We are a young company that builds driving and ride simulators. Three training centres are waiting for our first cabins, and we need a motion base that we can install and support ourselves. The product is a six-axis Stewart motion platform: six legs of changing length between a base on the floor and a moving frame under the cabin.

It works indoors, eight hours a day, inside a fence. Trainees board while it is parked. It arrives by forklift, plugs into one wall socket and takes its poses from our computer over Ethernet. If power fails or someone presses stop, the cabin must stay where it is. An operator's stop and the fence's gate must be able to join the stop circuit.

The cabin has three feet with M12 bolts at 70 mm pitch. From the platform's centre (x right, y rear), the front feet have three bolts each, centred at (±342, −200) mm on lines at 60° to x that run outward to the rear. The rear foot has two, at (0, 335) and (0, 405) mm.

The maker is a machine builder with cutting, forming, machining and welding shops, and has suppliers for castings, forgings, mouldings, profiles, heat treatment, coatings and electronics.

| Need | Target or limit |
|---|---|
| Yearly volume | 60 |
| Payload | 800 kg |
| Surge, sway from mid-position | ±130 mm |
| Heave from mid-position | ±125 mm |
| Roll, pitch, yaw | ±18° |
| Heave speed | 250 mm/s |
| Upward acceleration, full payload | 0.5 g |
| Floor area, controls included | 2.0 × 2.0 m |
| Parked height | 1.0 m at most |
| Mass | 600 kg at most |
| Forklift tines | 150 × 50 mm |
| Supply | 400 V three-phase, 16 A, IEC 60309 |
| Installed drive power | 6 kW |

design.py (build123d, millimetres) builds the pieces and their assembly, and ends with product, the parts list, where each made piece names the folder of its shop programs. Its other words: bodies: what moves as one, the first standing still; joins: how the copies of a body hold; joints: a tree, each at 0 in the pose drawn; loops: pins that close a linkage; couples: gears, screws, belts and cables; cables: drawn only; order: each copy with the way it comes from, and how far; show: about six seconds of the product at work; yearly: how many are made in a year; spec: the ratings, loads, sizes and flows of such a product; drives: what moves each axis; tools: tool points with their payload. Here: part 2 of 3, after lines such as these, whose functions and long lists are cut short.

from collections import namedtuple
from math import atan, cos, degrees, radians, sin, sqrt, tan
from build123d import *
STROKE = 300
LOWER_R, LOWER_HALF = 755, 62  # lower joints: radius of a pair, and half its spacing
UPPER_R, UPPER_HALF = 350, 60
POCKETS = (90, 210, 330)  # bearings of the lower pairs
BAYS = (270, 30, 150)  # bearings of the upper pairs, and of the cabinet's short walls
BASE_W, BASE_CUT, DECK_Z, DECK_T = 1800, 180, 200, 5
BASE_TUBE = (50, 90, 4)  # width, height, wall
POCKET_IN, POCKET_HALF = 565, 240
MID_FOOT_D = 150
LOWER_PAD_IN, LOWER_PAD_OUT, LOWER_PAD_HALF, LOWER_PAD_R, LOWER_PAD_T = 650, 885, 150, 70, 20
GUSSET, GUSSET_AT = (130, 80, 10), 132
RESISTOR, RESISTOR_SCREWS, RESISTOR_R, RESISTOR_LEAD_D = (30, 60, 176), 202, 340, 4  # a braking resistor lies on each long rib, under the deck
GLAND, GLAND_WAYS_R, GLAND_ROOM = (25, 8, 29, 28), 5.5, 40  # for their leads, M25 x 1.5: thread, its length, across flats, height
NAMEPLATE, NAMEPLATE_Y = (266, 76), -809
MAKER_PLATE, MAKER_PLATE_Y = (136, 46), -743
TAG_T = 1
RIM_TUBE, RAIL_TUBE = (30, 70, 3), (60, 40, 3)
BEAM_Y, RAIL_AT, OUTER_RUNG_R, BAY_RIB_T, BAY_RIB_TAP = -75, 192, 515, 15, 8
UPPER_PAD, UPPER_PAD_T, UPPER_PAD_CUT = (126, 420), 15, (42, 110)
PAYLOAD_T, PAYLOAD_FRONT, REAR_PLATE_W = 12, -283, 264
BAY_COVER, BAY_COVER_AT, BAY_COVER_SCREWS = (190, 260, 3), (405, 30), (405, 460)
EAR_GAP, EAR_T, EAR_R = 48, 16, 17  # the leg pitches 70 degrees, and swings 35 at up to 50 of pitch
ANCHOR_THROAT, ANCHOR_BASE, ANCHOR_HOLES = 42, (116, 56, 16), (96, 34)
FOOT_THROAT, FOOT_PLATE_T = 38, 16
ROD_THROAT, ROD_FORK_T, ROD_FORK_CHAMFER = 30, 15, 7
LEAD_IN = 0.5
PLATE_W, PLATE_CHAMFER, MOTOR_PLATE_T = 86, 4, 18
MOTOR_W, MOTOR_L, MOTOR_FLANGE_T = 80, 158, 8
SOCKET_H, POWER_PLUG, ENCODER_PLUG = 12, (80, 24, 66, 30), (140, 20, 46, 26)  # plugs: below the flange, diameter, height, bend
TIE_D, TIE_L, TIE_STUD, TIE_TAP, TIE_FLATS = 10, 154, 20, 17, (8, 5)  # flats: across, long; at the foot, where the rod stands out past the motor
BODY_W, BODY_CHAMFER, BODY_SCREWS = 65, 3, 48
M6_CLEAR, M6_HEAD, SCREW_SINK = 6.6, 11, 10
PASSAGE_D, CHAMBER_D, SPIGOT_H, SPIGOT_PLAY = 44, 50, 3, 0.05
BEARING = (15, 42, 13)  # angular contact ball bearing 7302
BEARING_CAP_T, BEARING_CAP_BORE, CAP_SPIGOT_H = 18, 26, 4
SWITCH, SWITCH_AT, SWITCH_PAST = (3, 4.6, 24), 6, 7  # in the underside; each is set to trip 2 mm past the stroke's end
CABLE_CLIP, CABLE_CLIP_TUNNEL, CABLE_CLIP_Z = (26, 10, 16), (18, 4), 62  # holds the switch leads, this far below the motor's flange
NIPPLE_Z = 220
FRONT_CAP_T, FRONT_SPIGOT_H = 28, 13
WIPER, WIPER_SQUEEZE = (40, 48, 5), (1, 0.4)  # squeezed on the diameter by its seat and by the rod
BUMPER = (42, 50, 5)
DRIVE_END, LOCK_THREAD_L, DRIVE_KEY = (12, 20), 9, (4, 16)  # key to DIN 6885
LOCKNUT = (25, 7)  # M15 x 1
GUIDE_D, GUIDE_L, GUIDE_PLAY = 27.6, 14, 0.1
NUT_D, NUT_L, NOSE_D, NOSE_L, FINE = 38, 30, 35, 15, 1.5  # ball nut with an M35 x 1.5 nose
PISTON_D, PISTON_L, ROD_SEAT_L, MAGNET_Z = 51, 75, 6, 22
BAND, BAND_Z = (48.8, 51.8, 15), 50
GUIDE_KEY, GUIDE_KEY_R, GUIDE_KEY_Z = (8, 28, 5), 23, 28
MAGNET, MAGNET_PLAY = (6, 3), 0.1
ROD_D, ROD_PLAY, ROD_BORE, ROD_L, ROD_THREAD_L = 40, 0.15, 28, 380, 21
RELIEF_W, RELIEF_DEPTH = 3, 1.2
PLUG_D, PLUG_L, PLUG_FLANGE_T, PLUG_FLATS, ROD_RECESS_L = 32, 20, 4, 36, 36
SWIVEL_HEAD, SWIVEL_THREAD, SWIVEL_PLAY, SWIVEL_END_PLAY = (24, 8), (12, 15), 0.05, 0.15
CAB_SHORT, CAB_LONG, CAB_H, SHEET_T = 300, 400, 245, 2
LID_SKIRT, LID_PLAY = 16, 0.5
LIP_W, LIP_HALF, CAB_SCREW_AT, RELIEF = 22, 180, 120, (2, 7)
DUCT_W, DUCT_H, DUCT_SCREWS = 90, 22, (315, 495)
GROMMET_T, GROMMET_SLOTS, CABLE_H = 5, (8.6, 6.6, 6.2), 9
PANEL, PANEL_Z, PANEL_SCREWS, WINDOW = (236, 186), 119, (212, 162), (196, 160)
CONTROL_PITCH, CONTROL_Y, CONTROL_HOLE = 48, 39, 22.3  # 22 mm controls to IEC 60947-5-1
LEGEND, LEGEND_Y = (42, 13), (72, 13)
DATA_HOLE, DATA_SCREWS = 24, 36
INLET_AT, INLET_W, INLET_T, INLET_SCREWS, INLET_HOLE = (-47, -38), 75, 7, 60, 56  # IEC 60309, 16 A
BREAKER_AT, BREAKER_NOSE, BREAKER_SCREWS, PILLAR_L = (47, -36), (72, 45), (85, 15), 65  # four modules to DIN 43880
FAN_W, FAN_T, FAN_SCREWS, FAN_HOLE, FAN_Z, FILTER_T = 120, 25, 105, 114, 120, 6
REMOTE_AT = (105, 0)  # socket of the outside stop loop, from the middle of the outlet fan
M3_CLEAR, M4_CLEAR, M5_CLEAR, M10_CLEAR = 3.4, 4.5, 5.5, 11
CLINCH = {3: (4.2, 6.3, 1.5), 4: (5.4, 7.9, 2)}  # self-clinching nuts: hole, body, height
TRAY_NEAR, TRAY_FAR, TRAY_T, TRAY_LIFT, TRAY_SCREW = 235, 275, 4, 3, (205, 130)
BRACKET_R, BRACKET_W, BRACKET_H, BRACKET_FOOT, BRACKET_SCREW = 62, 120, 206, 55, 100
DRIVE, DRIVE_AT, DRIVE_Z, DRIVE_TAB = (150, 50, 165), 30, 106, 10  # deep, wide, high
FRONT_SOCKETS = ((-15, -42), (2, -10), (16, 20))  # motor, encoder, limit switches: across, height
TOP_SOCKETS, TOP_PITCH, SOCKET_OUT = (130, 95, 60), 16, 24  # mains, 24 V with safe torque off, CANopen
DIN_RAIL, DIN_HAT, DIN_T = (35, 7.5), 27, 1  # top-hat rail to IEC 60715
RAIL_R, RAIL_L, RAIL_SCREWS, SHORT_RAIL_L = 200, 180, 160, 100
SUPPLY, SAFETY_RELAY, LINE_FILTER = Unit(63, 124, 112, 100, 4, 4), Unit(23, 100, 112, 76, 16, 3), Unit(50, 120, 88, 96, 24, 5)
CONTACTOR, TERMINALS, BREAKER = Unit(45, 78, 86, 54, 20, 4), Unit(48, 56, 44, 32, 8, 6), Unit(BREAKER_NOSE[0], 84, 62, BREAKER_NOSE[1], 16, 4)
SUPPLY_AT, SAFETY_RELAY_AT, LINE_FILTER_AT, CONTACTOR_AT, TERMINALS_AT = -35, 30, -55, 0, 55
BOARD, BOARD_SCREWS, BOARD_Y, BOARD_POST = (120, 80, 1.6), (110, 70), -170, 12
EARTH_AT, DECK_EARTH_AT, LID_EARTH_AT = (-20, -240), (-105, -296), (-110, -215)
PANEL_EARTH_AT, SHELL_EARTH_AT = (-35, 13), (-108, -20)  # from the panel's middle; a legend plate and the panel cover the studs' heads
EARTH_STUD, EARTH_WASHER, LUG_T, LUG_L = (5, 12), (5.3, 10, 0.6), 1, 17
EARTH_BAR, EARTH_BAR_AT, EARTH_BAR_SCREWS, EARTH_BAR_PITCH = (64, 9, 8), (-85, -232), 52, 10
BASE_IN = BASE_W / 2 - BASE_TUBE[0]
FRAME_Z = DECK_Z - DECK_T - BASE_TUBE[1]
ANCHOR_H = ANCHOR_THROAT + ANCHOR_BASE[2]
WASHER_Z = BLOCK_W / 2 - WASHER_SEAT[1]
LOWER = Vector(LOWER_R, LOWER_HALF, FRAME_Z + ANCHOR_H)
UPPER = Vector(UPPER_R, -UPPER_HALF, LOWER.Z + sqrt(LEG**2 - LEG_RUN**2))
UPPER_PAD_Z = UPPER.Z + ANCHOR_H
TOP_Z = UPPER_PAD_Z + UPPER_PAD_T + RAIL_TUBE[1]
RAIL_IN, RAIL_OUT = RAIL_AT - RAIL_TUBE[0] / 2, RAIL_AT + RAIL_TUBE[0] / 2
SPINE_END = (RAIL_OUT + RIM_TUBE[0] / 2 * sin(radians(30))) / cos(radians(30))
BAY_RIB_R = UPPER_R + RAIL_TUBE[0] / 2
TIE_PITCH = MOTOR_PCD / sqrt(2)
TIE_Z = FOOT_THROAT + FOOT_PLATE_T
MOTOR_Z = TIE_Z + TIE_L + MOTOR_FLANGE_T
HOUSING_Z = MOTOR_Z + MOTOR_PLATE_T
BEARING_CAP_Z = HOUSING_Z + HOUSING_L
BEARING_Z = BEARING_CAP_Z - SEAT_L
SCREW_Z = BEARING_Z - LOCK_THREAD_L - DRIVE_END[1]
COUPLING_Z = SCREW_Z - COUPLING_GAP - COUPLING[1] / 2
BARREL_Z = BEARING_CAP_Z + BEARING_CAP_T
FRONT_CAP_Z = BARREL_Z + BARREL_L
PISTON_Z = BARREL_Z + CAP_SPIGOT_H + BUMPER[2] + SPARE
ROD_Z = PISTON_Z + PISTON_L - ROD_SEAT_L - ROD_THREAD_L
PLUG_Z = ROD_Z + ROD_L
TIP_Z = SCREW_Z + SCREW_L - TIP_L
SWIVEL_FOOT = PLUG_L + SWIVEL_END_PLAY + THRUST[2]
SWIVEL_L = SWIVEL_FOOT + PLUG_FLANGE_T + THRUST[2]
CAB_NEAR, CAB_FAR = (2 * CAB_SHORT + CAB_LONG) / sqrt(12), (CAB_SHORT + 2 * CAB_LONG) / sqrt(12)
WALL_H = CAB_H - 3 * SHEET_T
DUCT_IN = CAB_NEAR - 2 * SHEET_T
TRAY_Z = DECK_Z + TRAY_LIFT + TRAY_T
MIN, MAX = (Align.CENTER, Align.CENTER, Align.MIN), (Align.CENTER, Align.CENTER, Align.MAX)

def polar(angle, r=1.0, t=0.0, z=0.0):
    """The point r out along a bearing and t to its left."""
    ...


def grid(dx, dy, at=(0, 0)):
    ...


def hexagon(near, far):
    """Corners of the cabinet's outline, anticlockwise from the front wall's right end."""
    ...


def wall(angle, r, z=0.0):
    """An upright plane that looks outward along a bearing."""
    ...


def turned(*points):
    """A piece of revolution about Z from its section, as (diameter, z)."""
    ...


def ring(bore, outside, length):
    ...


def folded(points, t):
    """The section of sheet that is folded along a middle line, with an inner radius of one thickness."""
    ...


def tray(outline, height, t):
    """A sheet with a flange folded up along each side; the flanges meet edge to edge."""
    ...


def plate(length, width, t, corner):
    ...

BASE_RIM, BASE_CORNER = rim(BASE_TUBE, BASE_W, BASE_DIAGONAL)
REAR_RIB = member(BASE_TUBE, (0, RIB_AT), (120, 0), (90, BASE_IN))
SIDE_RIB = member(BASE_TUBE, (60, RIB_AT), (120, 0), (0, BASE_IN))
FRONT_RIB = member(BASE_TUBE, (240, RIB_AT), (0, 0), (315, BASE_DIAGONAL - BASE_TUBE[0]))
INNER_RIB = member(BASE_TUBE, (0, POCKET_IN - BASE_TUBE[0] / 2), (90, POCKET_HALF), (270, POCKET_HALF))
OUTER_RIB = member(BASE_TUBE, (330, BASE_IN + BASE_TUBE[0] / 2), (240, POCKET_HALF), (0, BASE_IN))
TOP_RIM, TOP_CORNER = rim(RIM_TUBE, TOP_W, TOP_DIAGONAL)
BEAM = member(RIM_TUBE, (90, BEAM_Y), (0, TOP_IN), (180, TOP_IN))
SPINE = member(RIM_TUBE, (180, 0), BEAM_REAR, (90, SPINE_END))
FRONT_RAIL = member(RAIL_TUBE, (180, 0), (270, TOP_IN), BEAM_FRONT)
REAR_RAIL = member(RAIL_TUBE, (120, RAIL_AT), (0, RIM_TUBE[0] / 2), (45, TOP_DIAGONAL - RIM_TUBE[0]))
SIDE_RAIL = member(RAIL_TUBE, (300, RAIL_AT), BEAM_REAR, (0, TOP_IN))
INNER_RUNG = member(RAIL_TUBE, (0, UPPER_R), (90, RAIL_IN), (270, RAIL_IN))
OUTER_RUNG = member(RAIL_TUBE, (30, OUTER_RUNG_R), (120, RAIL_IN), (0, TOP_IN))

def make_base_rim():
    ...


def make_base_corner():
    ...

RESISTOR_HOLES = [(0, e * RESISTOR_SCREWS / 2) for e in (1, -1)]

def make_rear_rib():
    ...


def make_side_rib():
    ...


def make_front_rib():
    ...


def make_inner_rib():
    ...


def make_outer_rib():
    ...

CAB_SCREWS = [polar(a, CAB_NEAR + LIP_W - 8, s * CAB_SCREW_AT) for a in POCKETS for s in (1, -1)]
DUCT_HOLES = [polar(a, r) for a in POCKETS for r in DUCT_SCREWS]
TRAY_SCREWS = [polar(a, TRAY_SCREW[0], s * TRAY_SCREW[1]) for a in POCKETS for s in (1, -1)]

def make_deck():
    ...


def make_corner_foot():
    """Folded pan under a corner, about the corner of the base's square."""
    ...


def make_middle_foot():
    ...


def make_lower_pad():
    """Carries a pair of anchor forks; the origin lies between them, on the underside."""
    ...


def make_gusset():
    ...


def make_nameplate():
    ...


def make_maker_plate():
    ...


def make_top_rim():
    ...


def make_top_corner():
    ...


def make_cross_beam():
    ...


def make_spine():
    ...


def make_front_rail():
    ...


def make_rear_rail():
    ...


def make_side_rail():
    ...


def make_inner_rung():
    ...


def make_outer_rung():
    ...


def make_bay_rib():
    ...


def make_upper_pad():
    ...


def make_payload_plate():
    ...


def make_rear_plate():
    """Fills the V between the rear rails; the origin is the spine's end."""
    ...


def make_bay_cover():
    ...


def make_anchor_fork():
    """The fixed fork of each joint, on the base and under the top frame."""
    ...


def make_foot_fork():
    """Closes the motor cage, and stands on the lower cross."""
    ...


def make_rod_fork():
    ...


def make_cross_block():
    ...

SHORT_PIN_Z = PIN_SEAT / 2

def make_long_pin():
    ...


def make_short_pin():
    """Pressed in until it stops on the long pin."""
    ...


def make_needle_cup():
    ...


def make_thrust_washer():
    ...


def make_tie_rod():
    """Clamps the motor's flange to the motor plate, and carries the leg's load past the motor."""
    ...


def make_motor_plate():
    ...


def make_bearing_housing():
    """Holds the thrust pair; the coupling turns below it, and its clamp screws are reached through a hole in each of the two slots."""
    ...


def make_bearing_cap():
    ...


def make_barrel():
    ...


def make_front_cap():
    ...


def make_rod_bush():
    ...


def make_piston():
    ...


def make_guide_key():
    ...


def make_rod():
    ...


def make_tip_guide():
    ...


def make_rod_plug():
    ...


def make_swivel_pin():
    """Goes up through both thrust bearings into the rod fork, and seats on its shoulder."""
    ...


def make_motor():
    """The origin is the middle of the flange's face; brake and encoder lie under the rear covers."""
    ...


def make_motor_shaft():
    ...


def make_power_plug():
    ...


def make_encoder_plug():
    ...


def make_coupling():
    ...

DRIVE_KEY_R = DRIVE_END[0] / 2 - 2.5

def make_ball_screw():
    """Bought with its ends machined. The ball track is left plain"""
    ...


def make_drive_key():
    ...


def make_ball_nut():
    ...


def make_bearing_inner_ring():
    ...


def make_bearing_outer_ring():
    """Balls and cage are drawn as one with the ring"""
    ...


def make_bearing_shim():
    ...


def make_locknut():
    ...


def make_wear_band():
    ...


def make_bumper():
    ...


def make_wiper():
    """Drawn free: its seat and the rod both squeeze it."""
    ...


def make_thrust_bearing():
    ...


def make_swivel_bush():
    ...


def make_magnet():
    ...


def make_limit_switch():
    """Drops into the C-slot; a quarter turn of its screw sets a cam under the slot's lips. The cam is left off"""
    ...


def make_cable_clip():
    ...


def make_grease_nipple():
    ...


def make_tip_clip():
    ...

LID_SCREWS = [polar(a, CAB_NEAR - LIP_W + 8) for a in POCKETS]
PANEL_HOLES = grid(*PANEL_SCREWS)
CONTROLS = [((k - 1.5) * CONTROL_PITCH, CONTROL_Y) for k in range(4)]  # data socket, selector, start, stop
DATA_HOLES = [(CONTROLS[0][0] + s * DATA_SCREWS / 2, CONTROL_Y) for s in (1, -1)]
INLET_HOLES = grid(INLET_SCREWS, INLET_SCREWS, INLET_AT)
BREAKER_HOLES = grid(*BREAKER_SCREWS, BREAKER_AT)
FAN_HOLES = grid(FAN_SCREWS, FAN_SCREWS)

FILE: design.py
def cabinet_shell(first, long_walls):
    """Three walls in one sheet. A long wall has a duct opening, two feet that turn out and a lip that turns in."""
    t = SHEET_T
    middle = hexagon(CAB_NEAR - t / 2, CAB_FAR - t / 2)
    line = [Vector(middle[(first + k) % 6]) for k in range(4)]
    for end, neighbour in ((0, 1), (3, 2)):
        line[end] += (line[neighbour] - line[end]).normalized() * t / 2 * tan(radians(30))
    foot = folded([(-t / 2, 2 * RELIEF[1]), (-t / 2, t / 2), (LIP_W, t / 2)], t)
    lip = folded([(-t / 2, WALL_H - t), (-t / 2, CAB_H - 1.5 * t), (-LIP_W, CAB_H - 1.5 * t)], t)
    with BuildPart() as piece:
        extrude(folded(line, t), WALL_H, dir=(0, 0, 1))
        for a in long_walls:
            section = Plane(polar(a, CAB_NEAR), x_dir=polar(a), z_dir=polar(a - 90))
            with Locations(wall(a, CAB_NEAR)):
                Box(2 * (LIP_HALF + RELIEF[0]), 2 * RELIEF[1], 4 * t, mode=Mode.SUBTRACT)
            extrude(section * foot, LIP_HALF, both=True)
            extrude(section * lip, LIP_HALF, both=True)
            with Locations(wall(a, CAB_NEAR)):
                Box(DUCT_W + 2, 2 * DUCT_H + 2, 4 * LIP_W, mode=Mode.SUBTRACT)
        with Locations(*CAB_SCREWS):
            Cylinder(M5_CLEAR / 2 + 0.5, 4 * t, mode=Mode.SUBTRACT)
        with Locations(*[p + Vector(0, 0, CAB_H) for p in LID_SCREWS]):
            Cylinder(CLINCH[4][0] / 2, 6 * t, mode=Mode.SUBTRACT)
    return piece.part


WINDOW_Y = -5


def make_cabinet_front():
    with BuildPart() as piece:
        add(cabinet_shell(4, POCKETS[1:]))
        with BuildSketch(wall(BAYS[0], CAB_FAR, PANEL_Z)):
            with Locations((0, WINDOW_Y)):
                RectangleRounded(*WINDOW, 6)
            with Locations(*PANEL_HOLES):
                Circle(CLINCH[4][0] / 2)
            with Locations(SHELL_EARTH_AT):
                Circle(EARTH_STUD[0] / 2)
        extrude(amount=-SHEET_T, mode=Mode.SUBTRACT)
    return piece.part


def make_cabinet_rear():
    with BuildPart() as piece:
        add(cabinet_shell(1, POCKETS[:1]))
        with BuildSketch(*[wall(a, CAB_FAR, FAN_Z) for a in BAYS[1:]]):
            Circle(FAN_HOLE / 2)
            with Locations(*FAN_HOLES):
                Circle(M4_CLEAR / 2)
        with BuildSketch(wall(BAYS[2], CAB_FAR, FAN_Z)), Locations(REMOTE_AT):
            Circle(CONTROL_HOLE / 2)
        extrude(amount=-SHEET_T, mode=Mode.SUBTRACT)
    return piece.part


def make_cabinet_lid():
    """Lies on its back, as it is folded."""
    grow = LID_PLAY + SHEET_T
    with BuildPart() as piece:
        add(tray(hexagon(CAB_NEAR + grow, CAB_FAR + grow), LID_SKIRT, SHEET_T))
        with Locations(*LID_SCREWS):
            Cylinder(M5_CLEAR / 2, 4 * SHEET_T, mode=Mode.SUBTRACT)
        with Locations((-LID_EARTH_AT[0], LID_EARTH_AT[1])):
            Cylinder(EARTH_STUD[0] / 2, 4 * SHEET_T, mode=Mode.SUBTRACT)
    return piece.part


def make_control_panel():
    with BuildPart() as piece:
        with BuildSketch():
            RectangleRounded(*PANEL, 4)
            for d, places in ((M4_CLEAR, PANEL_HOLES + BREAKER_HOLES), (CONTROL_HOLE, CONTROLS[1:]), (DATA_HOLE, CONTROLS[:1]),
                              (INLET_HOLE, [INLET_AT]), (CLINCH[4][0], INLET_HOLES), (CLINCH[3][0], DATA_HOLES), (EARTH_STUD[0], [PANEL_EARTH_AT])):
                with Locations(*places):
                    Circle(d / 2, mode=Mode.SUBTRACT)
            with Locations(BREAKER_AT):
                Rectangle(BREAKER_NOSE[0] + 1, BREAKER_NOSE[1] + 1, mode=Mode.SUBTRACT)
        extrude(amount=-SHEET_T)
    return piece.part


def make_legend_plate():
    return plate(*LEGEND, TAG_T, 1.5)


def make_cable_duct():
    y, z = (DUCT_W - SHEET_T) / 2, DUCT_H - SHEET_T / 2
    with BuildPart() as piece:
        extrude(Plane.YZ * folded([(-y, 0), (-y, z), (y, z), (y, 0)], SHEET_T), POCKET_IN - DUCT_IN, dir=(1, 0, 0))
        with Locations(*[(r - DUCT_IN, 0, DUCT_H) for r in DUCT_SCREWS]):
            Cylinder(M5_CLEAR / 2, 4 * SHEET_T, mode=Mode.SUBTRACT)
    return piece.part


def lane(side, socket):
    """How far a lead lies from the middle of its duct."""
    return 0.75 * (side * DRIVE_AT + FRONT_SOCKETS[socket][0])


def make_cable_grommet():
    """A rubber comb that closes the duct's outer end and grips the leads of two legs."""
    with BuildPart() as piece:
        with BuildSketch() as outline:
            Rectangle(DUCT_W - 2 * SHEET_T, DUCT_H - SHEET_T, align=(Align.CENTER, Align.MIN))
            fillet(outline.vertices().group_by(Axis.Y)[-1], SHEET_T)
            for socket, width in enumerate(GROMMET_SLOTS):
                with Locations(*[(lane(side, socket), 0) for side in (1, -1)]):
                    SlotCenterToCenter(2 * CABLE_H, width, rotation=90, mode=Mode.SUBTRACT)
        extrude(amount=GROMMET_T)
    return piece.part


BRACKET_HOLES = [polar(a, BRACKET_SCREW, s * DRIVE_AT) for a in POCKETS for s in (1, -1)]
RAIL_HOLES = [polar(a, RAIL_R, s * RAIL_SCREWS / 2) for a in BAYS[1:] for s in (1, -1)]
BOARD_POSTS = grid(*BOARD_SCREWS) + [(0, s * BOARD_SCREWS[1] / 2) for s in (1, -1)]
BOARD_HOLES = [(x, y + BOARD_Y) for x, y in BOARD_POSTS]
POST_D = 4.2
EARTH_BAR_HOLES = [(EARTH_BAR_AT[0] + s * EARTH_BAR_SCREWS / 2, EARTH_BAR_AT[1]) for s in (1, -1)]
PLATE_TAPS = BRACKET_HOLES + RAIL_HOLES + EARTH_BAR_HOLES  # M4


def make_cabinet_plate():
    with BuildPart() as piece:
        with BuildSketch() as outline:
            Polygon(*hexagon(TRAY_NEAR, TRAY_FAR), align=None)
            fillet(outline.vertices(), 10)
            for d, places in ((M5_CLEAR + 0.5, TRAY_SCREWS), (4, PLATE_TAPS), (POST_D, BOARD_HOLES), (EARTH_STUD[0], [EARTH_AT]), (GLAND_ROOM, [(0, 0)])):
                with Locations(*places):
                    Circle(d / 2, mode=Mode.SUBTRACT)
        extrude(amount=-TRAY_T)
    return piece.part


DRIVE_HOLES = [(s * DRIVE_AT, DRIVE_Z + e * (DRIVE[2] / 2 + DRIVE_TAB)) for s in (1, -1) for e in (1, -1)]


def make_drive_bracket():
    """Carries two drives."""
    t = TRAY_T
    with BuildPart() as piece:
        extrude(Plane.XZ * folded([(t / 2, BRACKET_H), (t / 2, t / 2), (BRACKET_FOOT, t / 2)], t), BRACKET_W / 2, both=True)
        with BuildSketch(Plane.YZ):
            with Locations(*DRIVE_HOLES):
                Circle(4 / 2)  # M4
        extrude(amount=t, mode=Mode.SUBTRACT)
        with Locations(*[(BRACKET_SCREW - BRACKET_R, s * DRIVE_AT) for s in (1, -1)]):
            Cylinder(M4_CLEAR / 2 + 0.25, 4 * t, mode=Mode.SUBTRACT)
    return piece.part


def make_controller_board():
    with BuildPart() as piece:
        with BuildSketch():
            Rectangle(*BOARD[:2])
            with Locations(*BOARD_POSTS):
                Circle(3.2 / 2, mode=Mode.SUBTRACT)
        extrude(amount=BOARD[2])
    return piece.part


# ---- bought parts of the cabinet
def make_servo_drive():
    """The origin is the middle of its back; the sockets look along X and upward."""
    deep, wide, high = DRIVE
    with BuildPart() as piece:
        Box(deep, wide, high, align=(Align.MIN, Align.CENTER, Align.CENTER))
        Box(TRAY_T, wide, high + 3 * DRIVE_TAB, align=(Align.MIN, Align.CENTER, Align.CENTER))
        Box(8, 10, high - 20, mode=Mode.SUBTRACT)
        with Locations(*[(12 + 8 * k, wide / 2) for k in range(5)]):  # heat sink
            Box(4, 16, high, mode=Mode.SUBTRACT)
        with Locations(*[wall(0, 0, e * (high / 2 + DRIVE_TAB)) for e in (1, -1)]):
            Cylinder(M4_CLEAR / 2, 4 * TRAY_T, mode=Mode.SUBTRACT)
        with Locations(*[(deep, y, z) for y, z in FRONT_SOCKETS]):
            Box(SOCKET_OUT, 14, 28, align=(Align.MIN, Align.CENTER, Align.MIN))
        with Locations(*[(x, 0, high / 2) for x in TOP_SOCKETS]):
            Box(14, wide - 12, 5, align=MIN)
        with Locations((deep, 0, high / 2 - 16)):  # display
            Box(2, 36, 14, mode=Mode.SUBTRACT)
    return piece.part


def make_braking_resistor():
    deep, wide, high = RESISTOR
    with BuildPart() as piece:
        Box(deep, wide, high, align=(Align.MAX, Align.CENTER, Align.CENTER))
        Box(TRAY_T, wide, RESISTOR_SCREWS + 12, align=(Align.MAX, Align.CENTER, Align.CENTER))
        with Locations(*[wall(0, 0, e * RESISTOR_SCREWS / 2) for e in (1, -1)]):
            Cylinder(M4_CLEAR / 2, 4 * TRAY_T, mode=Mode.SUBTRACT)
    return piece.part


GLAND_WAYS = [polar(a + s * 30, GLAND_WAYS_R) for a in POCKETS for s in (1, -1)]


def make_cable_gland():
    """Its rubber insert grips the six leads of the braking resistors."""
    d, length, across, high = GLAND
    with BuildPart() as piece:
        add(turned((0, -length), (d - 2, -length), (d, 1 - length), (d, high - 3), (d - 6, high), (0, high)))
        with BuildSketch(Plane.XY, Plane.XY.offset(high / 2)):
            RegularPolygon(across / 2, 6, major_radius=False)
        extrude(amount=high / 4)
        with Locations(*GLAND_WAYS):
            Cylinder(RESISTOR_LEAD_D / 2, 2 * high, mode=Mode.SUBTRACT)
    return piece.part


def din_rail(length, holes):
    wide, high = DIN_RAIL
    half = [(DIN_HAT / 2, 0), (DIN_HAT / 2, high - DIN_T), (wide / 2, high - DIN_T), (wide / 2, high), (DIN_HAT / 2 - DIN_T, high), (DIN_HAT / 2 - DIN_T, DIN_T)]
    with BuildPart() as piece:
        with BuildSketch(Plane.YZ):
            Polygon(*half, *[(-y, z) for y, z in half[::-1]], align=None)
        extrude(amount=length / 2, both=True)
        with Locations(*holes):
            Cylinder(M4_CLEAR / 2 + 0.25, 4 * DIN_T, mode=Mode.SUBTRACT)
    return piece.part


def make_mounting_rail():
    return din_rail(RAIL_L, [(s * RAIL_SCREWS / 2, 0) for s in (1, -1)])


def make_breaker_rail():
    return din_rail(SHORT_RAIL_L, grid(*BREAKER_SCREWS))


def rail_unit(unit):
    """A unit that snaps on a top-hat rail, with a row of terminals on each shoulder."""
    wide, deep, high, nose, nose_h, poles = unit
    y, z = DIN_RAIL[0] / 2, DIN_RAIL[1]
    shoulder = z + high - nose_h
    half = [(y, z), (y, z - DIN_T), (y - 0.6, z - DIN_T), (y + 0.4, z - 4), (y + 1.6, z - 4), (y + 1.6, z), (deep / 2, z), (deep / 2, shoulder), (nose / 2, shoulder), (nose / 2, z + high)]
    with BuildPart() as piece:
        with BuildSketch(Plane.YZ):
            Polygon(*half, *[(-v, w) for v, w in half[::-1]], align=None)
        extrude(amount=wide / 2, both=True)
        with Locations((0, 0, shoulder)), GridLocations(wide / poles, (deep + nose) / 2, poles, 2):
            Cylinder(2, 4, mode=Mode.SUBTRACT)
    return piece.part


def make_power_supply():
    return rail_unit(SUPPLY)


def make_safety_relay():
    return rail_unit(SAFETY_RELAY)


def make_line_filter():
    return rail_unit(LINE_FILTER)


def make_contactor():
    return rail_unit(CONTACTOR)


def make_terminal_block():
    return rail_unit(TERMINALS)


def make_main_breaker():
    with BuildPart() as piece:
        add(rail_unit(BREAKER))
        with Locations((0, -3, DIN_RAIL[1] + BREAKER.high)):  # toggle bar
            Box(BREAKER.wide - 6, 7, 7, align=MIN)
    return piece.part


def make_rail_pillar():
    with BuildPart() as piece:
        with BuildSketch():
            RegularPolygon(7 / 2, 6, major_radius=False, rotation=30)
        extrude(amount=-PILLAR_L)
        with Locations((0, 0, 0), (0, 0, -PILLAR_L)):
            Cylinder(4 / 2, 20, mode=Mode.SUBTRACT)  # M4
    return piece.part


def make_inlet_base():
    with BuildPart() as piece:
        with BuildSketch():
            RectangleRounded(INLET_W, INLET_W, 5)
            with Locations(*grid(INLET_SCREWS, INLET_SCREWS)):
                Circle(M4_CLEAR / 2, mode=Mode.SUBTRACT)
        extrude(amount=INLET_T)
        Cylinder(INLET_HOLE / 2 - 3, 30, align=MAX)
        with Locations((0, 0, INLET_T)), PolarLocations(13, 5, 270):
            Cylinder(2.5, 36, align=MIN)
    return piece.part


def make_inlet_shroud():
    with BuildPart() as piece:
        add(turned((38, 0), (62, 0), (62, 12), (57, 14), (57, 44), (52, 44), (52, 8), (38, 8)))
        with Locations((0, -28.5, 14)):  # key
            Cylinder(2.4, 30, align=MIN)
    return piece.part


def make_data_socket():
    with BuildPart() as piece:
        with BuildSketch() as flange:
            Polygon((30, 0), (0, 20), (-30, 0), (0, -20), align=None)
            fillet(flange.vertices(), 6)
            with GridLocations(DATA_SCREWS, 0, 2, 1):
                Circle(M3_CLEAR / 2, mode=Mode.SUBTRACT)
        extrude(amount=2)
        add(turned((0, -26), (DATA_HOLE - 1, -26), (DATA_HOLE - 1, 0), (DATA_HOLE + 2, 0), (DATA_HOLE + 2, 8), (0, 8)))
        with Locations((0, 0, 8)):
            Box(12, 9, 14, align=MAX, mode=Mode.SUBTRACT)  # RJ45
    return piece.part


CONTROL_BACK = 40


def control(*head):
    """A 22 mm control: threaded barrel, bezel and the given head."""
    return turned((0, -CONTROL_BACK), (20, -CONTROL_BACK), (20, -14), (22, -14), (22, 0), (29, 0), (29, 7), *head)


def make_selector():
    with BuildPart() as piece:
        add(control((25, 10), (0, 10)))
        with BuildSketch(Plane.XY.offset(10)):
            SlotOverall(24, 6, rotation=90)
        extrude(amount=13)
    return piece.part


def make_start_button():
    return control((27, 10), (23, 10), (23, 12), (0, 13))


def make_stop_button():
    return control((20, 9), (20, 18), (40, 18), (40, 26), (33, 30), (18, 32), (0, 32))


def make_remote_stop_socket():
    return control((16, 7), (16, 16), (12, 16), (12, 8), (0, 8))


def make_control_nut():
    with BuildPart() as piece:
        with BuildSketch():
            RegularPolygon(27 / 2, 6, major_radius=False)
            Circle(22 / 2, mode=Mode.SUBTRACT)
        extrude(amount=-5)
    return piece.part


def make_fan():
    """Blows toward its struts. The rotor is drawn fast to the frame"""
    with BuildPart() as piece:
        with BuildSketch():
            RectangleRounded(FAN_W, FAN_W, 6)
            Circle(FAN_HOLE / 2, mode=Mode.SUBTRACT)
            Circle(21)
            with Locations(*FAN_HOLES):
                Circle(M4_CLEAR / 2, mode=Mode.SUBTRACT)
        extrude(amount=-FAN_T)
        with Locations((0, 0, -FAN_T)), PolarLocations(0, 2):
            Box(FAN_W - 2, 5, 3, align=MIN)
        with Locations((0, 0, -11)), PolarLocations(36, 5):
            Box(36, 22, 1.5, rotation=(35, 0, 0))
    return piece.part


def make_fan_filter():
    with BuildPart() as piece:
        with BuildSketch():
            RectangleRounded(FAN_W + 4, FAN_W + 4, 6)
            with GridLocations(0, 10, 1, 9):
                Rectangle(92, 6, mode=Mode.SUBTRACT)
            with Locations(*FAN_HOLES):
                Circle(M4_CLEAR / 2, mode=Mode.SUBTRACT)
        extrude(amount=FILTER_T)
    return piece.part


def make_duct_spacer():
    return ring(5.3, 10, DUCT_H - SHEET_T)


def make_plate_spacer():
    return ring(5.3, 12, TRAY_LIFT)


def make_board_post():
    return ring(3, POST_D, BOARD_POST)


def make_earth_washer():
    return ring(*EARTH_WASHER)


def make_earth_lug():
    with BuildPart() as piece:
        with BuildSketch():
            with Locations((6, 0)):
                SlotOverall(23, 11)
            Circle(5.3 / 2, mode=Mode.SUBTRACT)
        extrude(amount=LUG_T)
        with Locations((LUG_L - 5, 0, LUG_T)):
            Box(10, 5, 4, align=MIN)
    return piece.part


def make_earth_bar():
    with BuildPart() as piece:
        Box(*EARTH_BAR, align=MIN)
        with GridLocations(EARTH_BAR_SCREWS, 0, 2, 1):
            Cylinder(M4_CLEAR / 2, EARTH_BAR[2], align=MIN, mode=Mode.SUBTRACT)
        with Locations((0, 0, EARTH_BAR[2])), GridLocations(EARTH_BAR_PITCH, 0, 4, 1):
            Cylinder(2, 2, align=MAX, mode=Mode.SUBTRACT)
    return piece.part


# ======================================================================== screws
CAP_HEADS = {6: (10, 6, 5), 10: (16, 10, 8)}  # ISO 4762: diameter, height, key
BUTTON_HEADS = {3: (5.7, 1.65, 2), 4: (7.6, 2.2, 2.5), 5: (9.5, 2.75, 3)}  # ISO 7380


def screw(d, length, head, key):
    with BuildPart() as piece:
        add(turned((0, -length), (0.8 * d, -length), (d, 0.1 * d - length), (d, 0), *head, (0, head[-1][1])))
        with BuildSketch(Plane.XY.offset(head[-1][1])):
            RegularPolygon(key / 2, 6, major_radius=False)
        extrude(amount=-0.55 * head[-1][1], mode=Mode.SUBTRACT)
    return piece.part


def cap_screw(d, length):
    across, high, key = CAP_HEADS[d]
    return screw(d, length, [(across, 0), (across, 0.9 * high), (0.9 * across, high)], key)


def button_screw(d, length):
    across, high, key = BUTTON_HEADS[d]
    return screw(d, length, [(across, 0), (across, 0.15 * high), (0.85 * across, 0.5 * high), (0.45 * across, high)], key)


def nut(d, across, high):
    with BuildPart() as piece:
        with BuildSketch():
            RegularPolygon(across / 2, 6, major_radius=False)
            Circle(d / 2, mode=Mode.SUBTRACT)
        extrude(amount=high)
    return piece.part


def make_earth_nut():
    return nut(5, 8, 4.7)


def make_fan_nut():
    with BuildPart() as piece:
        add([nut(4, 7, 3.2), turned((4, 3.2), (6.6, 3.2), (5.6, 5), (4, 5))])
    return piece.part


def clinch_nut(d):
    shank, body, high = CLINCH[d]
    return turned((d, -0.9), (shank, -0.9), (shank, 0), (body, 0), (body, high), (d, high))


def make_earth_stud():
    d, length = EARTH_STUD
    return turned((0, 0), (d, 0), (d, length - 0.6), (d - 1.2, length), (0, length))


def make_set_screw():
    with BuildPart() as piece:
        add(turned((0, -6), (3.8, -6), (5, -5.4), (5, 0), (0, 0)))
        with BuildSketch():
            RegularPolygon(2.5 / 2, 6, major_radius=False)
        extrude(amount=-2.3, mode=Mode.SUBTRACT)
    return piece.part


# ======================================================================== places
OVER = Rot(0, 180, 0)  # turns a piece over, from the right side to the left
Joint = namedtuple("Joint", "anchor cross fork")
Leg = namedtuple("Leg", "frame lower upper")


def universal(centre, pitch_axis, up, leg):
    """Places of a joint's three links. The anchor fork's pins lie along pitch_axis, those of the leg's fork square to it and to the leg."""
    swing_axis = pitch_axis.cross(leg).normalized()
    return Joint(Plane(centre, x_dir=pitch_axis, z_dir=up), Plane(centre, x_dir=pitch_axis, z_dir=pitch_axis.cross(swing_axis)), Plane(centre, x_dir=swing_axis, z_dir=-leg))


def leg(bearing, side):
    """A cylinder's frame has Z along the rod and Y toward the motor's plugs."""
    foot, head = polar(bearing, LOWER.X, side * LOWER.Y, LOWER.Z), polar(bearing + 60 * side, UPPER.X, side * UPPER.Y, UPPER.Z)
    along = (head - foot).normalized()
    lower = universal(foot, polar(bearing + 90), Vector(0, 0, 1), along)
    upper = universal(head, polar(bearing + 60 * side), Vector(0, 0, -1), -along)
    return Leg(Plane(foot, x_dir=lower.fork.x_dir.cross(along), z_dir=along), lower, upper)


SIDES = [(a, side) for a in POCKETS for side in (1, -1)]
LEGS = [leg(a, side) for a, side in SIDES]
JOINTS = [j for one in LEGS for j in (one.lower, one.upper)]
TRUNNIONS = [f.location * Rot(0, s * 90, 0) for j in JOINTS for f in (j.anchor, j.fork) for s in (1, -1)]
PANEL_FACE = wall(BAYS[0], CAB_FAR + SHEET_T, DECK_Z + PANEL_Z)
FAN_WALLS = [wall(a, CAB_FAR, DECK_Z + FAN_Z) for a in BAYS[1:]]  # air comes in at the first and leaves at the second
REMOTE = FAN_WALLS[1].location * Pos(*REMOTE_AT)
BRACKETS = [Rot(0, 0, a) * Pos(BRACKET_R, 0, TRAY_Z) for a in POCKETS]
DRIVES = [b * Pos(TRAY_T, s * DRIVE_AT, DRIVE_Z) for b in BRACKETS for s in (1, -1)]
RESISTORS = [Plane(polar(a, RESISTOR_R, side * POCKET_HALF, FRAME_Z + BASE_TUBE[1] / 2), x_dir=polar(a + side * 90), z_dir=-polar(a)).location for a, side in SIDES]
RAILS = [Location(polar(a, RAIL_R, 0, TRAY_Z), (0, 0, a + 90)) for a in BAYS[1:]]
BREAKER_RAIL = PANEL_FACE.location * Pos(*BREAKER_AT, -SHEET_T - PILLAR_L - DIN_T)
UNITS = {LINE_FILTER: RAILS[0] * Pos(LINE_FILTER_AT, 0), CONTACTOR: RAILS[0] * Pos(CONTACTOR_AT, 0), TERMINALS: RAILS[0] * Pos(TERMINALS_AT, 0),
         SUPPLY: RAILS[1] * Pos(SUPPLY_AT, 0), SAFETY_RELAY: RAILS[1] * Pos(SAFETY_RELAY_AT, 0)}
BOARD_Z = TRAY_Z - TRAY_T + BOARD_POST
BASE_MID, RIM_MID, RAIL_MID = FRAME_Z + BASE_TUBE[1] / 2, TOP_Z - RIM_TUBE[1] / 2, TOP_Z - RAIL_TUBE[1] / 2
QUARTERS = (0, 90, 180, 270)


def copies(piece, places):
    return [place * piece for place in places]


def around(angles, place, z=0):
    return [Pos(0, 0, z) * Rot(0, 0, a) * place for a in angles]


def both_sides(place, z):
    return [Pos(0, 0, z) * place, Pos(0, 0, z) * OVER * place]


def spots(points, z, frame=Location(), turn=Location()):
    return [frame * Pos(Vector(p) + Vector(0, 0, z)) * turn for p in points]


def in_legs(z, points=((0, 0),), turn=Location()):
    return [place for one in LEGS for place in spots(points, z, one.frame.location, turn)]


def on_panel(points, z=0, turn=Location()):
    return spots(points, z, PANEL_FACE.location, turn)


def facing(angles, r, z):
    """In each leg, looking outward from its axis."""
    return [one.frame.location * wall(a, r, z).location for one in LEGS for a in angles]


BODY_GRID, TIE_GRID = grid(BODY_SCREWS, BODY_SCREWS), grid(TIE_PITCH, TIE_PITCH)
SWITCH_SPOTS = [(s * SWITCH_AT, (SWITCH[1] - BODY_W) / 2, travel) for s, travel in ((1, -SWITCH_PAST), (-1, STROKE + SWITCH_PAST))]
LEGENDS = [(x, LEGEND_Y[0]) for x, _ in CONTROLS] + [(at[0], LEGEND_Y[1]) for at in (INLET_AT, BREAKER_AT)]
# Earth points, on bare metal: plate, panel, shell, lid and deck. X lies along the lug, and Z stands on the sheet.
EARTHS = [Pos(*EARTH_AT, TRAY_Z), *on_panel([PANEL_EARTH_AT], -SHEET_T, OVER), *on_panel([SHELL_EARTH_AT], -2 * SHEET_T, OVER * Rot(0, 0, -90)),
          Pos(*LID_EARTH_AT, DECK_Z + CAB_H - SHEET_T) * OVER * Rot(0, 0, -90), Pos(*DECK_EARTH_AT, DECK_Z)]
ON_LUG = Pos(0, 0, LUG_T + EARTH_WASHER[2])

if __name__ == "__main__":
    m4x8, m6x30, m10x30 = button_screw(4, 8), cap_screw(6, 30), cap_screw(10, 30)
    assembly = Compound(children=[
        Pos(0, 0, DECK_Z - DECK_T) * make_deck(),  # Deck-1
        *copies(make_base_rim(), around(QUARTERS, BASE_RIM.place, BASE_MID)),  # Base rim
        *copies(make_base_corner(), around(QUARTERS, BASE_CORNER.place, BASE_MID)),  # Base corner
        *copies(make_rear_rib(), both_sides(REAR_RIB.place, BASE_MID)),  # Rear rib
        *copies(make_side_rib(), both_sides(SIDE_RIB.place, BASE_MID)),  # Side rib
        *copies(make_front_rib(), both_sides(FRONT_RIB.place, BASE_MID)),  # Front rib
        *copies(make_inner_rib(), around(POCKETS, INNER_RIB.place, BASE_MID)),  # Inner rib
        *copies(make_outer_rib(), both_sides(OUTER_RIB.place, BASE_MID)),  # Outer rib
        *copies(make_corner_foot(), around((90, 180, 270, 0), Pos(-BASE_W / 2, -BASE_W / 2))),  # Corner foot
        *copies(make_middle_foot(), around((0, 90, 270), Pos(0, (MID_FOOT_D - BASE_W) / 2)) + [Pos(0, POCKET_IN - MID_FOOT_D / 2)]),  # Middle foot
        *copies(make_lower_pad(), around(POCKETS, Pos(LOWER_R, 0), FRAME_Z - LOWER_PAD_T)),  # Lower pad
        *copies(make_gusset(), [Rot(0, 0, a) * Pos(BASE_IN, s * GUSSET_AT - GUSSET[2] / 2, FRAME_Z) * Rot(90, 180, 0) for a, s in SIDES]),  # Gusset
        Pos(0, NAMEPLATE_Y, DECK_Z) * make_nameplate(),  # Nameplate-1
        Pos(0, MAKER_PLATE_Y, DECK_Z) * make_maker_plate(),  # Maker plate-1

        *copies(make_top_rim(), around(QUARTERS, TOP_RIM.place, RIM_MID)),  # Top rim
        *copies(make_top_corner(), around(QUARTERS, TOP_CORNER.place, RIM_MID)),  # Top corner
        Pos(0, 0, RIM_MID) * BEAM.place * make_cross_beam(),  # Cross beam-1
        Pos(0, 0, RIM_MID) * SPINE.place * make_spine(),  # Spine-1
        *copies(make_front_rail(), [Pos(s * RAIL_AT, 0, RAIL_MID) * FRONT_RAIL.place for s in (1, -1)]),  # Front rail
        *copies(make_rear_rail(), both_sides(REAR_RAIL.place, RAIL_MID)),  # Rear rail
        *copies(make_side_rail(), both_sides(SIDE_RAIL.place, RAIL_MID)),  # Side rail
        *copies(make_inner_rung(), around(BAYS, INNER_RUNG.place, RAIL_MID)),  # Inner rung
        *copies(make_outer_rung(), both_sides(OUTER_RUNG.place, RAIL_MID)),  # Outer rung
        *copies(make_bay_rib(), around(BAYS, Pos(BAY_RIB_R, 0), RAIL_MID)),  # Bay rib
        *copies(make_upper_pad(), around(BAYS, Pos(UPPER_R, 0), UPPER_PAD_Z)),  # Upper pad
        *copies(make_payload_plate(), both_sides(Pos(RAIL_OUT, PAYLOAD_FRONT, -PAYLOAD_T / 2), TOP_Z - PAYLOAD_T / 2)),  # Payload plate
        Pos(0, SPINE_END, TOP_Z - PAYLOAD_T) * make_rear_plate(),  # Rear plate-1
        Rot(0, 0, BAYS[1]) * Pos(*BAY_COVER_AT, TOP_Z) * make_bay_cover(),  # Bay cover-1
        *copies(m4x8, spots([polar(BAYS[1], r) for r in BAY_COVER_SCREWS], TOP_Z + BAY_COVER[2])),  # Cover screw

        *copies(make_anchor_fork(), [j.anchor.location for j in JOINTS]),  # Anchor fork
        *copies(m10x30, [p for one in LEGS for p in spots(grid(*ANCHOR_HOLES), -ANCHOR_H - LOWER_PAD_T, one.lower.anchor.location, OVER)]),  # Base bolt
        *copies(m10x30, [p for one in LEGS for p in spots(grid(*ANCHOR_HOLES), -ANCHOR_H - UPPER_PAD_T, one.upper.anchor.location, OVER)]),  # Frame bolt
        *copies(make_cross_block(), [j.cross.location for j in JOINTS]),  # Cross block
        *copies(make_long_pin(), TRUNNIONS[2::4]),  # Long pin
        *copies(make_short_pin(), [t * Pos(0, 0, SHORT_PIN_Z) for k, t in enumerate(TRUNNIONS) if k % 4 < 2]),  # Short pin
        *copies(make_thrust_washer(), [t * Pos(0, 0, WASHER_Z) for t in TRUNNIONS]),  # Thrust washer
        *copies(make_needle_cup(), [t * Pos(0, 0, EAR_GAP / 2) for t in TRUNNIONS]),  # Needle cup

        *copies(make_foot_fork(), [one.lower.fork.location for one in LEGS]),  # Foot fork
        *copies(m6x30, in_legs(FOOT_THROAT, TIE_GRID, OVER)),  # Foot screw
        *copies(make_tie_rod(), in_legs(TIE_Z, TIE_GRID)),  # Tie rod
        *copies(make_motor(), in_legs(MOTOR_Z)),  # Servo motor
        *copies(make_motor_shaft(), in_legs(MOTOR_Z)),  # Motor shaft
        *copies(make_power_plug(), facing([90], MOTOR_W / 2, MOTOR_Z - POWER_PLUG[0])),  # Power plug
        *copies(make_encoder_plug(), facing([90], MOTOR_W / 2, MOTOR_Z - ENCODER_PLUG[0])),  # Encoder plug
        *copies(make_motor_plate(), in_legs(MOTOR_Z)),  # Motor plate
        *copies(cap_screw(6, 120), in_legs(MOTOR_Z + SCREW_SINK, BODY_GRID, OVER)),  # Body screw
        *copies(make_bearing_housing(), in_legs(HOUSING_Z)),  # Bearing housing
        *copies(make_bearing_outer_ring(), in_legs(BEARING_Z, [(0, 0, 0), (0, 0, BEARING[2])])),  # Bearing outer ring
        *copies(make_bearing_inner_ring(), in_legs(BEARING_Z, [(0, 0, 0), (0, 0, BEARING[2])])),  # Bearing inner ring

        *copies(make_bearing_shim(), in_legs(BEARING_CAP_Z - SPIGOT_H)),  # Bearing shim
        *copies(make_bearing_cap(), in_legs(BEARING_CAP_Z)),  # Bearing cap
        *copies(make_coupling(), in_legs(COUPLING_Z)),  # Coupling
        *copies(make_drive_key(), facing([90], DRIVE_KEY_R, SCREW_Z + DRIVE_END[1] / 2)),  # Drive key
        *copies(make_locknut(), in_legs(BEARING_Z - LOCKNUT[1])),  # Locknut
        *copies(make_ball_screw(), in_legs(SCREW_Z)),  # Ball screw
        *copies(make_ball_nut(), in_legs(PISTON_Z)),  # Ball nut
        *copies(make_tip_guide(), in_legs(TIP_Z + GUIDE_PLAY)),  # Tip guide
        *copies(make_tip_clip(), in_legs(TIP_Z + GUIDE_L + 2 * GUIDE_PLAY)),  # Tip clip
        *copies(make_piston(), in_legs(PISTON_Z)),  # Piston
        *copies(make_wear_band(), in_legs(PISTON_Z + BAND_Z)),  # Wear band
        *copies(make_guide_key(), facing([0, 180], GUIDE_KEY_R, PISTON_Z + GUIDE_KEY_Z)),  # Guide key
        *copies(make_magnet(), facing([270], PISTON_D / 2 - MAGNET[1] - LEAD_IN, PISTON_Z + MAGNET_Z)),  # Magnet
        *copies(make_set_screw(), facing([90], NUT_D / 2 + 6 - 0.02, PISTON_Z + MAGNET_Z)),  # Nut set screw
        *copies(make_rod(), in_legs(ROD_Z)),  # Rod
        *copies(make_barrel(), in_legs(BARREL_Z)),  # Barrel
        *copies(make_bumper(), in_legs(0, [(0, 0, BARREL_Z + CAP_SPIGOT_H), (0, 0, FRONT_CAP_Z - FRONT_SPIGOT_H - BUMPER[2])])),  # Bumper
        *copies(make_limit_switch(), in_legs(PISTON_Z + MAGNET_Z, SWITCH_SPOTS)),  # Limit switch
        *copies(make_cable_clip(), facing([270], MOTOR_W / 2, MOTOR_Z - CABLE_CLIP_Z)),  # Cable clip
        *copies(make_grease_nipple(), facing([90], BODY_W / 2, BARREL_Z + NIPPLE_Z)),  # Grease nipple
        *copies(make_front_cap(), in_legs(FRONT_CAP_Z)),  # Front cap
        *copies(m6x30, in_legs(FRONT_CAP_Z + FRONT_CAP_T - SCREW_SINK, BODY_GRID)),  # Cap screw
        *copies(make_rod_bush(), in_legs(FRONT_CAP_Z - FRONT_SPIGOT_H)),  # Rod bush
        *copies(make_wiper(), in_legs(FRONT_CAP_Z + FRONT_CAP_T - WIPER[2])),  # Wiper
        *copies(make_rod_plug(), in_legs(PLUG_Z)),  # Rod plug
        *copies(make_swivel_bush(), in_legs(PLUG_Z - PLUG_L + PLUG_FLANGE_T / 2)),  # Swivel bush
        *copies(make_thrust_bearing(), in_legs(PLUG_Z, [(0, 0, -SWIVEL_FOOT), (0, 0, PLUG_FLANGE_T)])),  # Thrust bearing
        *copies(make_swivel_pin(), in_legs(PLUG_Z - SWIVEL_FOOT)),  # Swivel pin
        *copies(make_rod_fork(), [one.upper.fork.location for one in LEGS]),  # Rod fork

        Pos(0, 0, DECK_Z) * make_cabinet_front(),  # Cabinet front-1
        Pos(0, 0, DECK_Z) * make_cabinet_rear(),  # Cabinet rear-1
        *copies(button_screw(5, 8), spots(CAB_SCREWS, DECK_Z + SHEET_T)),  # Cabinet screw
        Pos(0, 0, DECK_Z + CAB_H) * OVER * make_cabinet_lid(),  # Cabinet lid-1
        *copies(m4x8, spots(LID_SCREWS, DECK_Z + CAB_H)),  # Lid screw
        *copies(clinch_nut(4), spots(LID_SCREWS, DECK_Z + CAB_H - 2 * SHEET_T, turn=OVER)),  # Lid nut
        *copies(make_cable_duct(), around(POCKETS, Pos(DUCT_IN, 0), DECK_Z)),  # Cable duct
        *copies(make_cable_grommet(), [wall(a, POCKET_IN - GROMMET_T, DECK_Z).location for a in POCKETS]),  # Cable grommet
        *copies(make_duct_spacer(), spots(DUCT_HOLES, DECK_Z)),  # Duct spacer
        *copies(button_screw(5, 30), spots(DUCT_HOLES, DECK_Z + DUCT_H)),  # Duct screw
        PANEL_FACE.location * make_control_panel(),  # Control panel-1
        *copies(m4x8, on_panel(PANEL_HOLES)),  # Panel screw
        *copies(clinch_nut(4), on_panel(PANEL_HOLES, -2 * SHEET_T, OVER)),  # Panel nut
        *copies(make_legend_plate(), on_panel(LEGENDS)),  # Legend plate
        *copies(make_data_socket(), on_panel(CONTROLS[:1])),  # Data socket
        *copies(button_screw(3, 6), on_panel(DATA_HOLES, 2)),  # Socket screw
        *copies(clinch_nut(3), on_panel(DATA_HOLES, -SHEET_T, OVER)),  # Socket nut
        *copies(make_selector(), on_panel(CONTROLS[1:2])),  # Mode selector
        *copies(make_start_button(), on_panel(CONTROLS[2:3])),  # Start button
        *copies(make_stop_button(), on_panel(CONTROLS[3:])),  # Emergency stop button
        REMOTE * make_remote_stop_socket(),  # Remote stop socket-1
        *copies(make_control_nut(), on_panel(CONTROLS[1:], -SHEET_T) + [REMOTE * Pos(0, 0, -SHEET_T)]),  # Control nut
        *copies(make_inlet_base(), on_panel([INLET_AT])),  # Power inlet
        *copies(make_inlet_shroud(), on_panel([INLET_AT], INLET_T)),  # Inlet shroud
        *copies(button_screw(4, 12), on_panel(INLET_HOLES, INLET_T)),  # Inlet screw
        *copies(clinch_nut(4), on_panel(INLET_HOLES, -SHEET_T, OVER)),  # Inlet nut
        *copies(make_rail_pillar(), on_panel(BREAKER_HOLES, -SHEET_T)),  # Rail pillar
        *copies(m4x8, on_panel(BREAKER_HOLES) + spots(grid(*BREAKER_SCREWS), 0, BREAKER_RAIL, OVER)),  # Pillar screw
        BREAKER_RAIL * make_breaker_rail(),  # Breaker rail-1
        BREAKER_RAIL * make_main_breaker(),  # Main breaker-1
        *copies(make_fan(), [FAN_WALLS[0].offset(-SHEET_T).location, FAN_WALLS[1].offset(-SHEET_T - FAN_T).location * OVER]),  # Fan
        *copies(make_fan_filter(), [w.location for w in FAN_WALLS]),  # Fan filter
        *copies(button_screw(4, 40), [p for w in FAN_WALLS for p in spots(FAN_HOLES, FILTER_T, w.location)]),  # Fan screw
        *copies(make_fan_nut(), [p for w in FAN_WALLS for p in spots(FAN_HOLES, -SHEET_T - FAN_T, w.location, OVER)]),  # Fan nut

        Pos(0, 0, TRAY_Z) * make_cabinet_plate(),  # Cabinet plate-1
        *copies(make_plate_spacer(), spots(TRAY_SCREWS, DECK_Z)),  # Plate spacer
        *copies(button_screw(5, 12), spots(TRAY_SCREWS, TRAY_Z)),  # Plate screw
        *copies(make_drive_bracket(), BRACKETS),  # Drive bracket
        *copies(m4x8, spots(BRACKET_HOLES, TRAY_Z + TRAY_T)),  # Bracket screw
        *copies(make_servo_drive(), DRIVES),  # Servo drive
        *copies(m4x8, [p for b in BRACKETS for p in spots(DRIVE_HOLES, 2 * TRAY_T, b * wall(0, 0).location)]),  # Drive screw
        *copies(make_braking_resistor(), RESISTORS),  # Braking resistor
        *copies(m4x8, [p for r in RESISTORS for p in spots(RESISTOR_HOLES, -TRAY_T, r * wall(0, 0).location, OVER)]),  # Resistor screw
        Pos(0, 0, DECK_Z) * make_cable_gland(),  # Cable gland-1
        *copies(make_mounting_rail(), RAILS),  # Mounting rail
        *copies(button_screw(4, 6), spots(RAIL_HOLES, TRAY_Z + DIN_T)),  # Rail screw
        UNITS[LINE_FILTER] * make_line_filter(),  # Line filter-1
        UNITS[CONTACTOR] * make_contactor(),  # Contactor-1
        UNITS[TERMINALS] * make_terminal_block(),  # Terminal block-1
        UNITS[SUPPLY] * make_power_supply(),  # Power supply-1
        UNITS[SAFETY_RELAY] * make_safety_relay(),  # Safety relay-1
        *copies(make_board_post(), spots(BOARD_HOLES, TRAY_Z - TRAY_T)),  # Board post
        Pos(0, BOARD_Y, BOARD_Z) * make_controller_board(),  # Controller board-1
        *copies(button_screw(3, 6), spots(BOARD_HOLES, BOARD_Z + BOARD[2])),  # Board screw
        *copies(make_earth_stud(), [e * Pos(0, 0, -t) for e, t in zip(EARTHS, (TRAY_T, SHEET_T, SHEET_T, SHEET_T))]),  # Earth stud
        *copies(make_earth_lug(), EARTHS),  # Earth lug
        *copies(make_earth_washer(), [e * Pos(0, 0, LUG_T) for e in EARTHS]),  # Toothed washer
        *copies(make_earth_nut(), [e * ON_LUG for e in EARTHS[:4]]),  # Earth nut
        EARTHS[4] * ON_LUG * button_screw(5, 8),  # Earth screw-1
        Pos(*EARTH_BAR_AT, TRAY_Z) * make_earth_bar(),  # Earth bar-1
        *copies(button_screw(4, 12), spots(EARTH_BAR_HOLES, TRAY_Z + EARTH_BAR[2])),  # Bar screw
    ])


# ======================================================================== product
STEEL, SHEET, ALLOY = "mild steel S235", "steel DC01", "aluminium 6061-T6"
BLACK, ANODISED = "#2b2a2d paint", "#1d1d20 anodised"
MID = STROKE / 2


def made(material, finish, *names, **more):
    return {n: {"folder": n.lower().replace(" ", "_"), "material": material, "finish": finish, **more} for n in names}


def bought(name, finish, material, grams, **more):
    return {"bought": name, "finish": finish, "material": material, "grams": grams, **more}


def thread(male, d, pitch, start, end, at=(0, 0)):
    return {"male": male, "d": d, "pitch": pitch, "from": [*at, start], "to": [*at, end]}


MOTOR = "AC servo motor 80 mm, 230 V 1 kW, 3.18 N m, 3000 rpm, with 24 V 5 N m brake and 23-bit multi-turn absolute encoder"
BALL_SCREW = "ball screw 20 x 5, C7, ends machined, with preloaded nut"
THRUST_PAIR = "angular contact ball bearing 7302 B, 15x42x13, for pairing"
INLET = "power inlet IEC 60309, 3P+N+PE, 400 V 16 A"

pieces = {
    **made(STEEL, BLACK, "Deck", "Base rim", "Base corner", "Rear rib", "Side rib", "Front rib", "Inner rib", "Outer rib", "Corner foot", "Middle foot", "Lower pad", "Gusset"),
    **made(STEEL, BLACK, "Top rim", "Top corner", "Cross beam", "Spine", "Front rail", "Rear rail", "Side rail", "Inner rung", "Outer rung", "Bay rib", "Upper pad",
           "Payload plate", "Rear plate", "Bay cover"),
    **made("aluminium 5052-H32", "aluminium", "Nameplate", "Maker plate", "Legend plate"),
    **made("steel C45", "blackened steel", "Foot fork"),
    **made("alloy steel 42CrMo4", "blackened steel", "Rod fork", threads=[thread(False, SWIVEL_THREAD[0], 1.75, -ROD_THROAT - ROD_FORK_T, -ROD_THROAT)]),
    **made("alloy steel 42CrMo4", "blackened steel", "Anchor fork", "Cross block"),
    **made("bearing steel 100Cr6", "steel", "Long pin", "Short pin"),
    **made("stainless steel 303", "stainless steel", "Tie rod", threads=[thread(True, 6, 1, TIE_L + 4, TIE_L + TIE_STUD), thread(False, 6, 1, 0, TIE_TAP)]),
    **made(ALLOY, ANODISED, "Motor plate", threads=[thread(False, 6, 1, 0, MOTOR_PLATE_T, p) for p in TIE_GRID]),
    **made(ALLOY, ANODISED, "Bearing housing", "Bearing cap", "Front cap"),
    **made("aluminium 6063-T6", "aluminium", "Barrel"),
    **made(ALLOY, "aluminium", "Piston", threads=[thread(False, NOSE_D, FINE, NUT_L, PISTON_L - ROD_SEAT_L)]),
    **made("steel C45", "chrome", "Rod", threads=[thread(True, NOSE_D, FINE, 0, ROD_THREAD_L - RELIEF_W), thread(False, PLUG_D, FINE, ROD_L - PLUG_L - 3, ROD_L)]),
    **made("steel C45", "blackened steel", "Rod plug", threads=[thread(True, PLUG_D, FINE, -PLUG_L, -RELIEF_W)]),
    **made("alloy steel 42CrMo4", "steel", "Swivel pin", threads=[thread(True, SWIVEL_THREAD[0], 1.75, SWIVEL_L + RELIEF_W, SWIVEL_L + SWIVEL_THREAD[1])]),
    **made("phosphor bronze", "bronze", "Rod bush"),
    **made("acetal (POM)", "white plastic", "Guide key", "Tip guide"),
    **made(SHEET, BLACK, "Cabinet front", "Cabinet rear", "Cabinet lid", "Control panel", "Cable duct"),
    **made("galvanised steel DX51D", "zinc steel", "Cabinet plate", "Drive bracket"),
    **made("rubber EPDM", "black rubber", "Cable grommet"),
    **made("FR4", "green plastic", "Controller board"),
    **{n: {"bought": "ISO4762 M10x30"} for n in ("Base bolt", "Frame bolt")},
    **{n: {"bought": "ISO4762 M6x30"} for n in ("Foot screw", "Cap screw")},
    **{n: {"bought": "ISO7380 M4x8"} for n in ("Lid screw", "Cover screw")},
    **{n: {"bought": "ISO7380 M4x8", "finish": "zinc steel"} for n in ("Panel screw", "Pillar screw", "Bracket screw", "Drive screw", "Resistor screw")},
    **{n: {"bought": "ISO7380 M4x12", "finish": "zinc steel"} for n in ("Inlet screw", "Bar screw")},
    **{n: {"bought": "CLINCH M4"} for n in ("Lid nut", "Panel nut", "Inlet nut")},
    **{n: {"bought": "ISO7380 M3x6", "finish": "zinc steel"} for n in ("Socket screw", "Board screw")},
    **{n: {"bought": "ISO7380 M5x8", "finish": "zinc steel"} for n in ("Cabinet screw", "Earth screw")},
    "Body screw": {"bought": "ISO4762 M6x120"},
    "Duct screw": {"bought": "ISO7380 M5x30", "finish": "zinc steel"},
    "Plate screw": {"bought": "ISO7380 M5x12"},
    "Rail screw": {"bought": "ISO7380 M4x6", "finish": "zinc steel"},
    "Fan screw": {"bought": "ISO7380 M4x40"},
    "Fan nut": {"bought": "ISO10511 M4"},
    "Socket nut": {"bought": "CLINCH M3"},
    "Earth stud": {"bought": "STUD M5x12", "finish": BLACK},  # only the flush head is coated, with its sheet; the thread and the lug's seat stay bare
    "Earth nut": {"bought": "ISO4032 M5"},
    "Nut set screw": {"bought": "ISO4026 M5x6"},
    "Tip clip": {"bought": "DIN6799 9"},
    "Magnet": {"bought": "MAGNET 6x3"},
    "Board post": {"bought": "STANDOFF M3x12"},
    "Needle cup": bought("drawn cup needle bearing BK1616, 16x22x16, closed end", "steel", "steel", 17),
    "Thrust washer": bought("PTFE-lined thrust washer 18x32x1.5", "bronze", "bronze", 6),
    "Servo motor": bought(MOTOR, "#161618 paint", "aluminium", 2700, threads=[
        {"male": True, "d": d - 4, "pitch": 1, "from": [0, MOTOR_W / 2 + 4, -below], "to": [0, MOTOR_W / 2 + SOCKET_H, -below]} for below, d, _, _ in (POWER_PLUG, ENCODER_PLUG)]),
    "Motor shaft": bought(MOTOR, "steel", "steel", 1100),
    "Power plug": bought("right-angle circular plug, size 18, keyed, 6 poles, 13 A", "#6d7058 paint", "aluminium", 110, threads=[thread(False, POWER_PLUG[1] - 4, 1, 4, SOCKET_H)]),
    "Encoder plug": bought("right-angle circular plug, size 14, keyed, 9 poles", "#6d7058 paint", "aluminium", 70, threads=[thread(False, ENCODER_PLUG[1] - 4, 1, 4, SOCKET_H)]),
    "Bearing outer ring": bought(THRUST_PAIR, "steel", "steel", 55),
    "Bearing inner ring": bought(THRUST_PAIR, "steel", "steel", 28),
    "Bearing shim": bought("shim ring DIN 988 30x42, 0.3 to 0.7 to suit", "steel", "steel", 3),
    "Coupling": bought("disc coupling 40 x 40 with clamp hubs, bores 19 and 12 with keyways, 12 N m", "aluminium", "aluminium", 115),
    "Drive key": bought("parallel key DIN 6885 A 4x4x16", "steel", "steel", 2),
    "Locknut": bought("self-locking bearing nut M15x1", "blackened steel", "steel", 15, threads=[thread(False, BEARING[0], 1, 0, LOCKNUT[1])]),
    "Ball screw": bought(BALL_SCREW, "steel", "steel", 950, threads=[thread(True, BEARING[0], 1, DRIVE_END[1], DRIVE_END[1] + LOCK_THREAD_L + 2)]),
    "Ball nut": bought(BALL_SCREW, "steel", "steel", 250, threads=[thread(True, NOSE_D, FINE, NUT_L, NUT_L + NOSE_L)]),
    "Wear band": bought("PTFE guide tape 15 x 1.5", "#7a5c3a plastic", "PTFE", 10),
    "Bumper": bought("polyurethane bumper ring 42x50x5", "#d9a520 plastic", "TPU", 4),
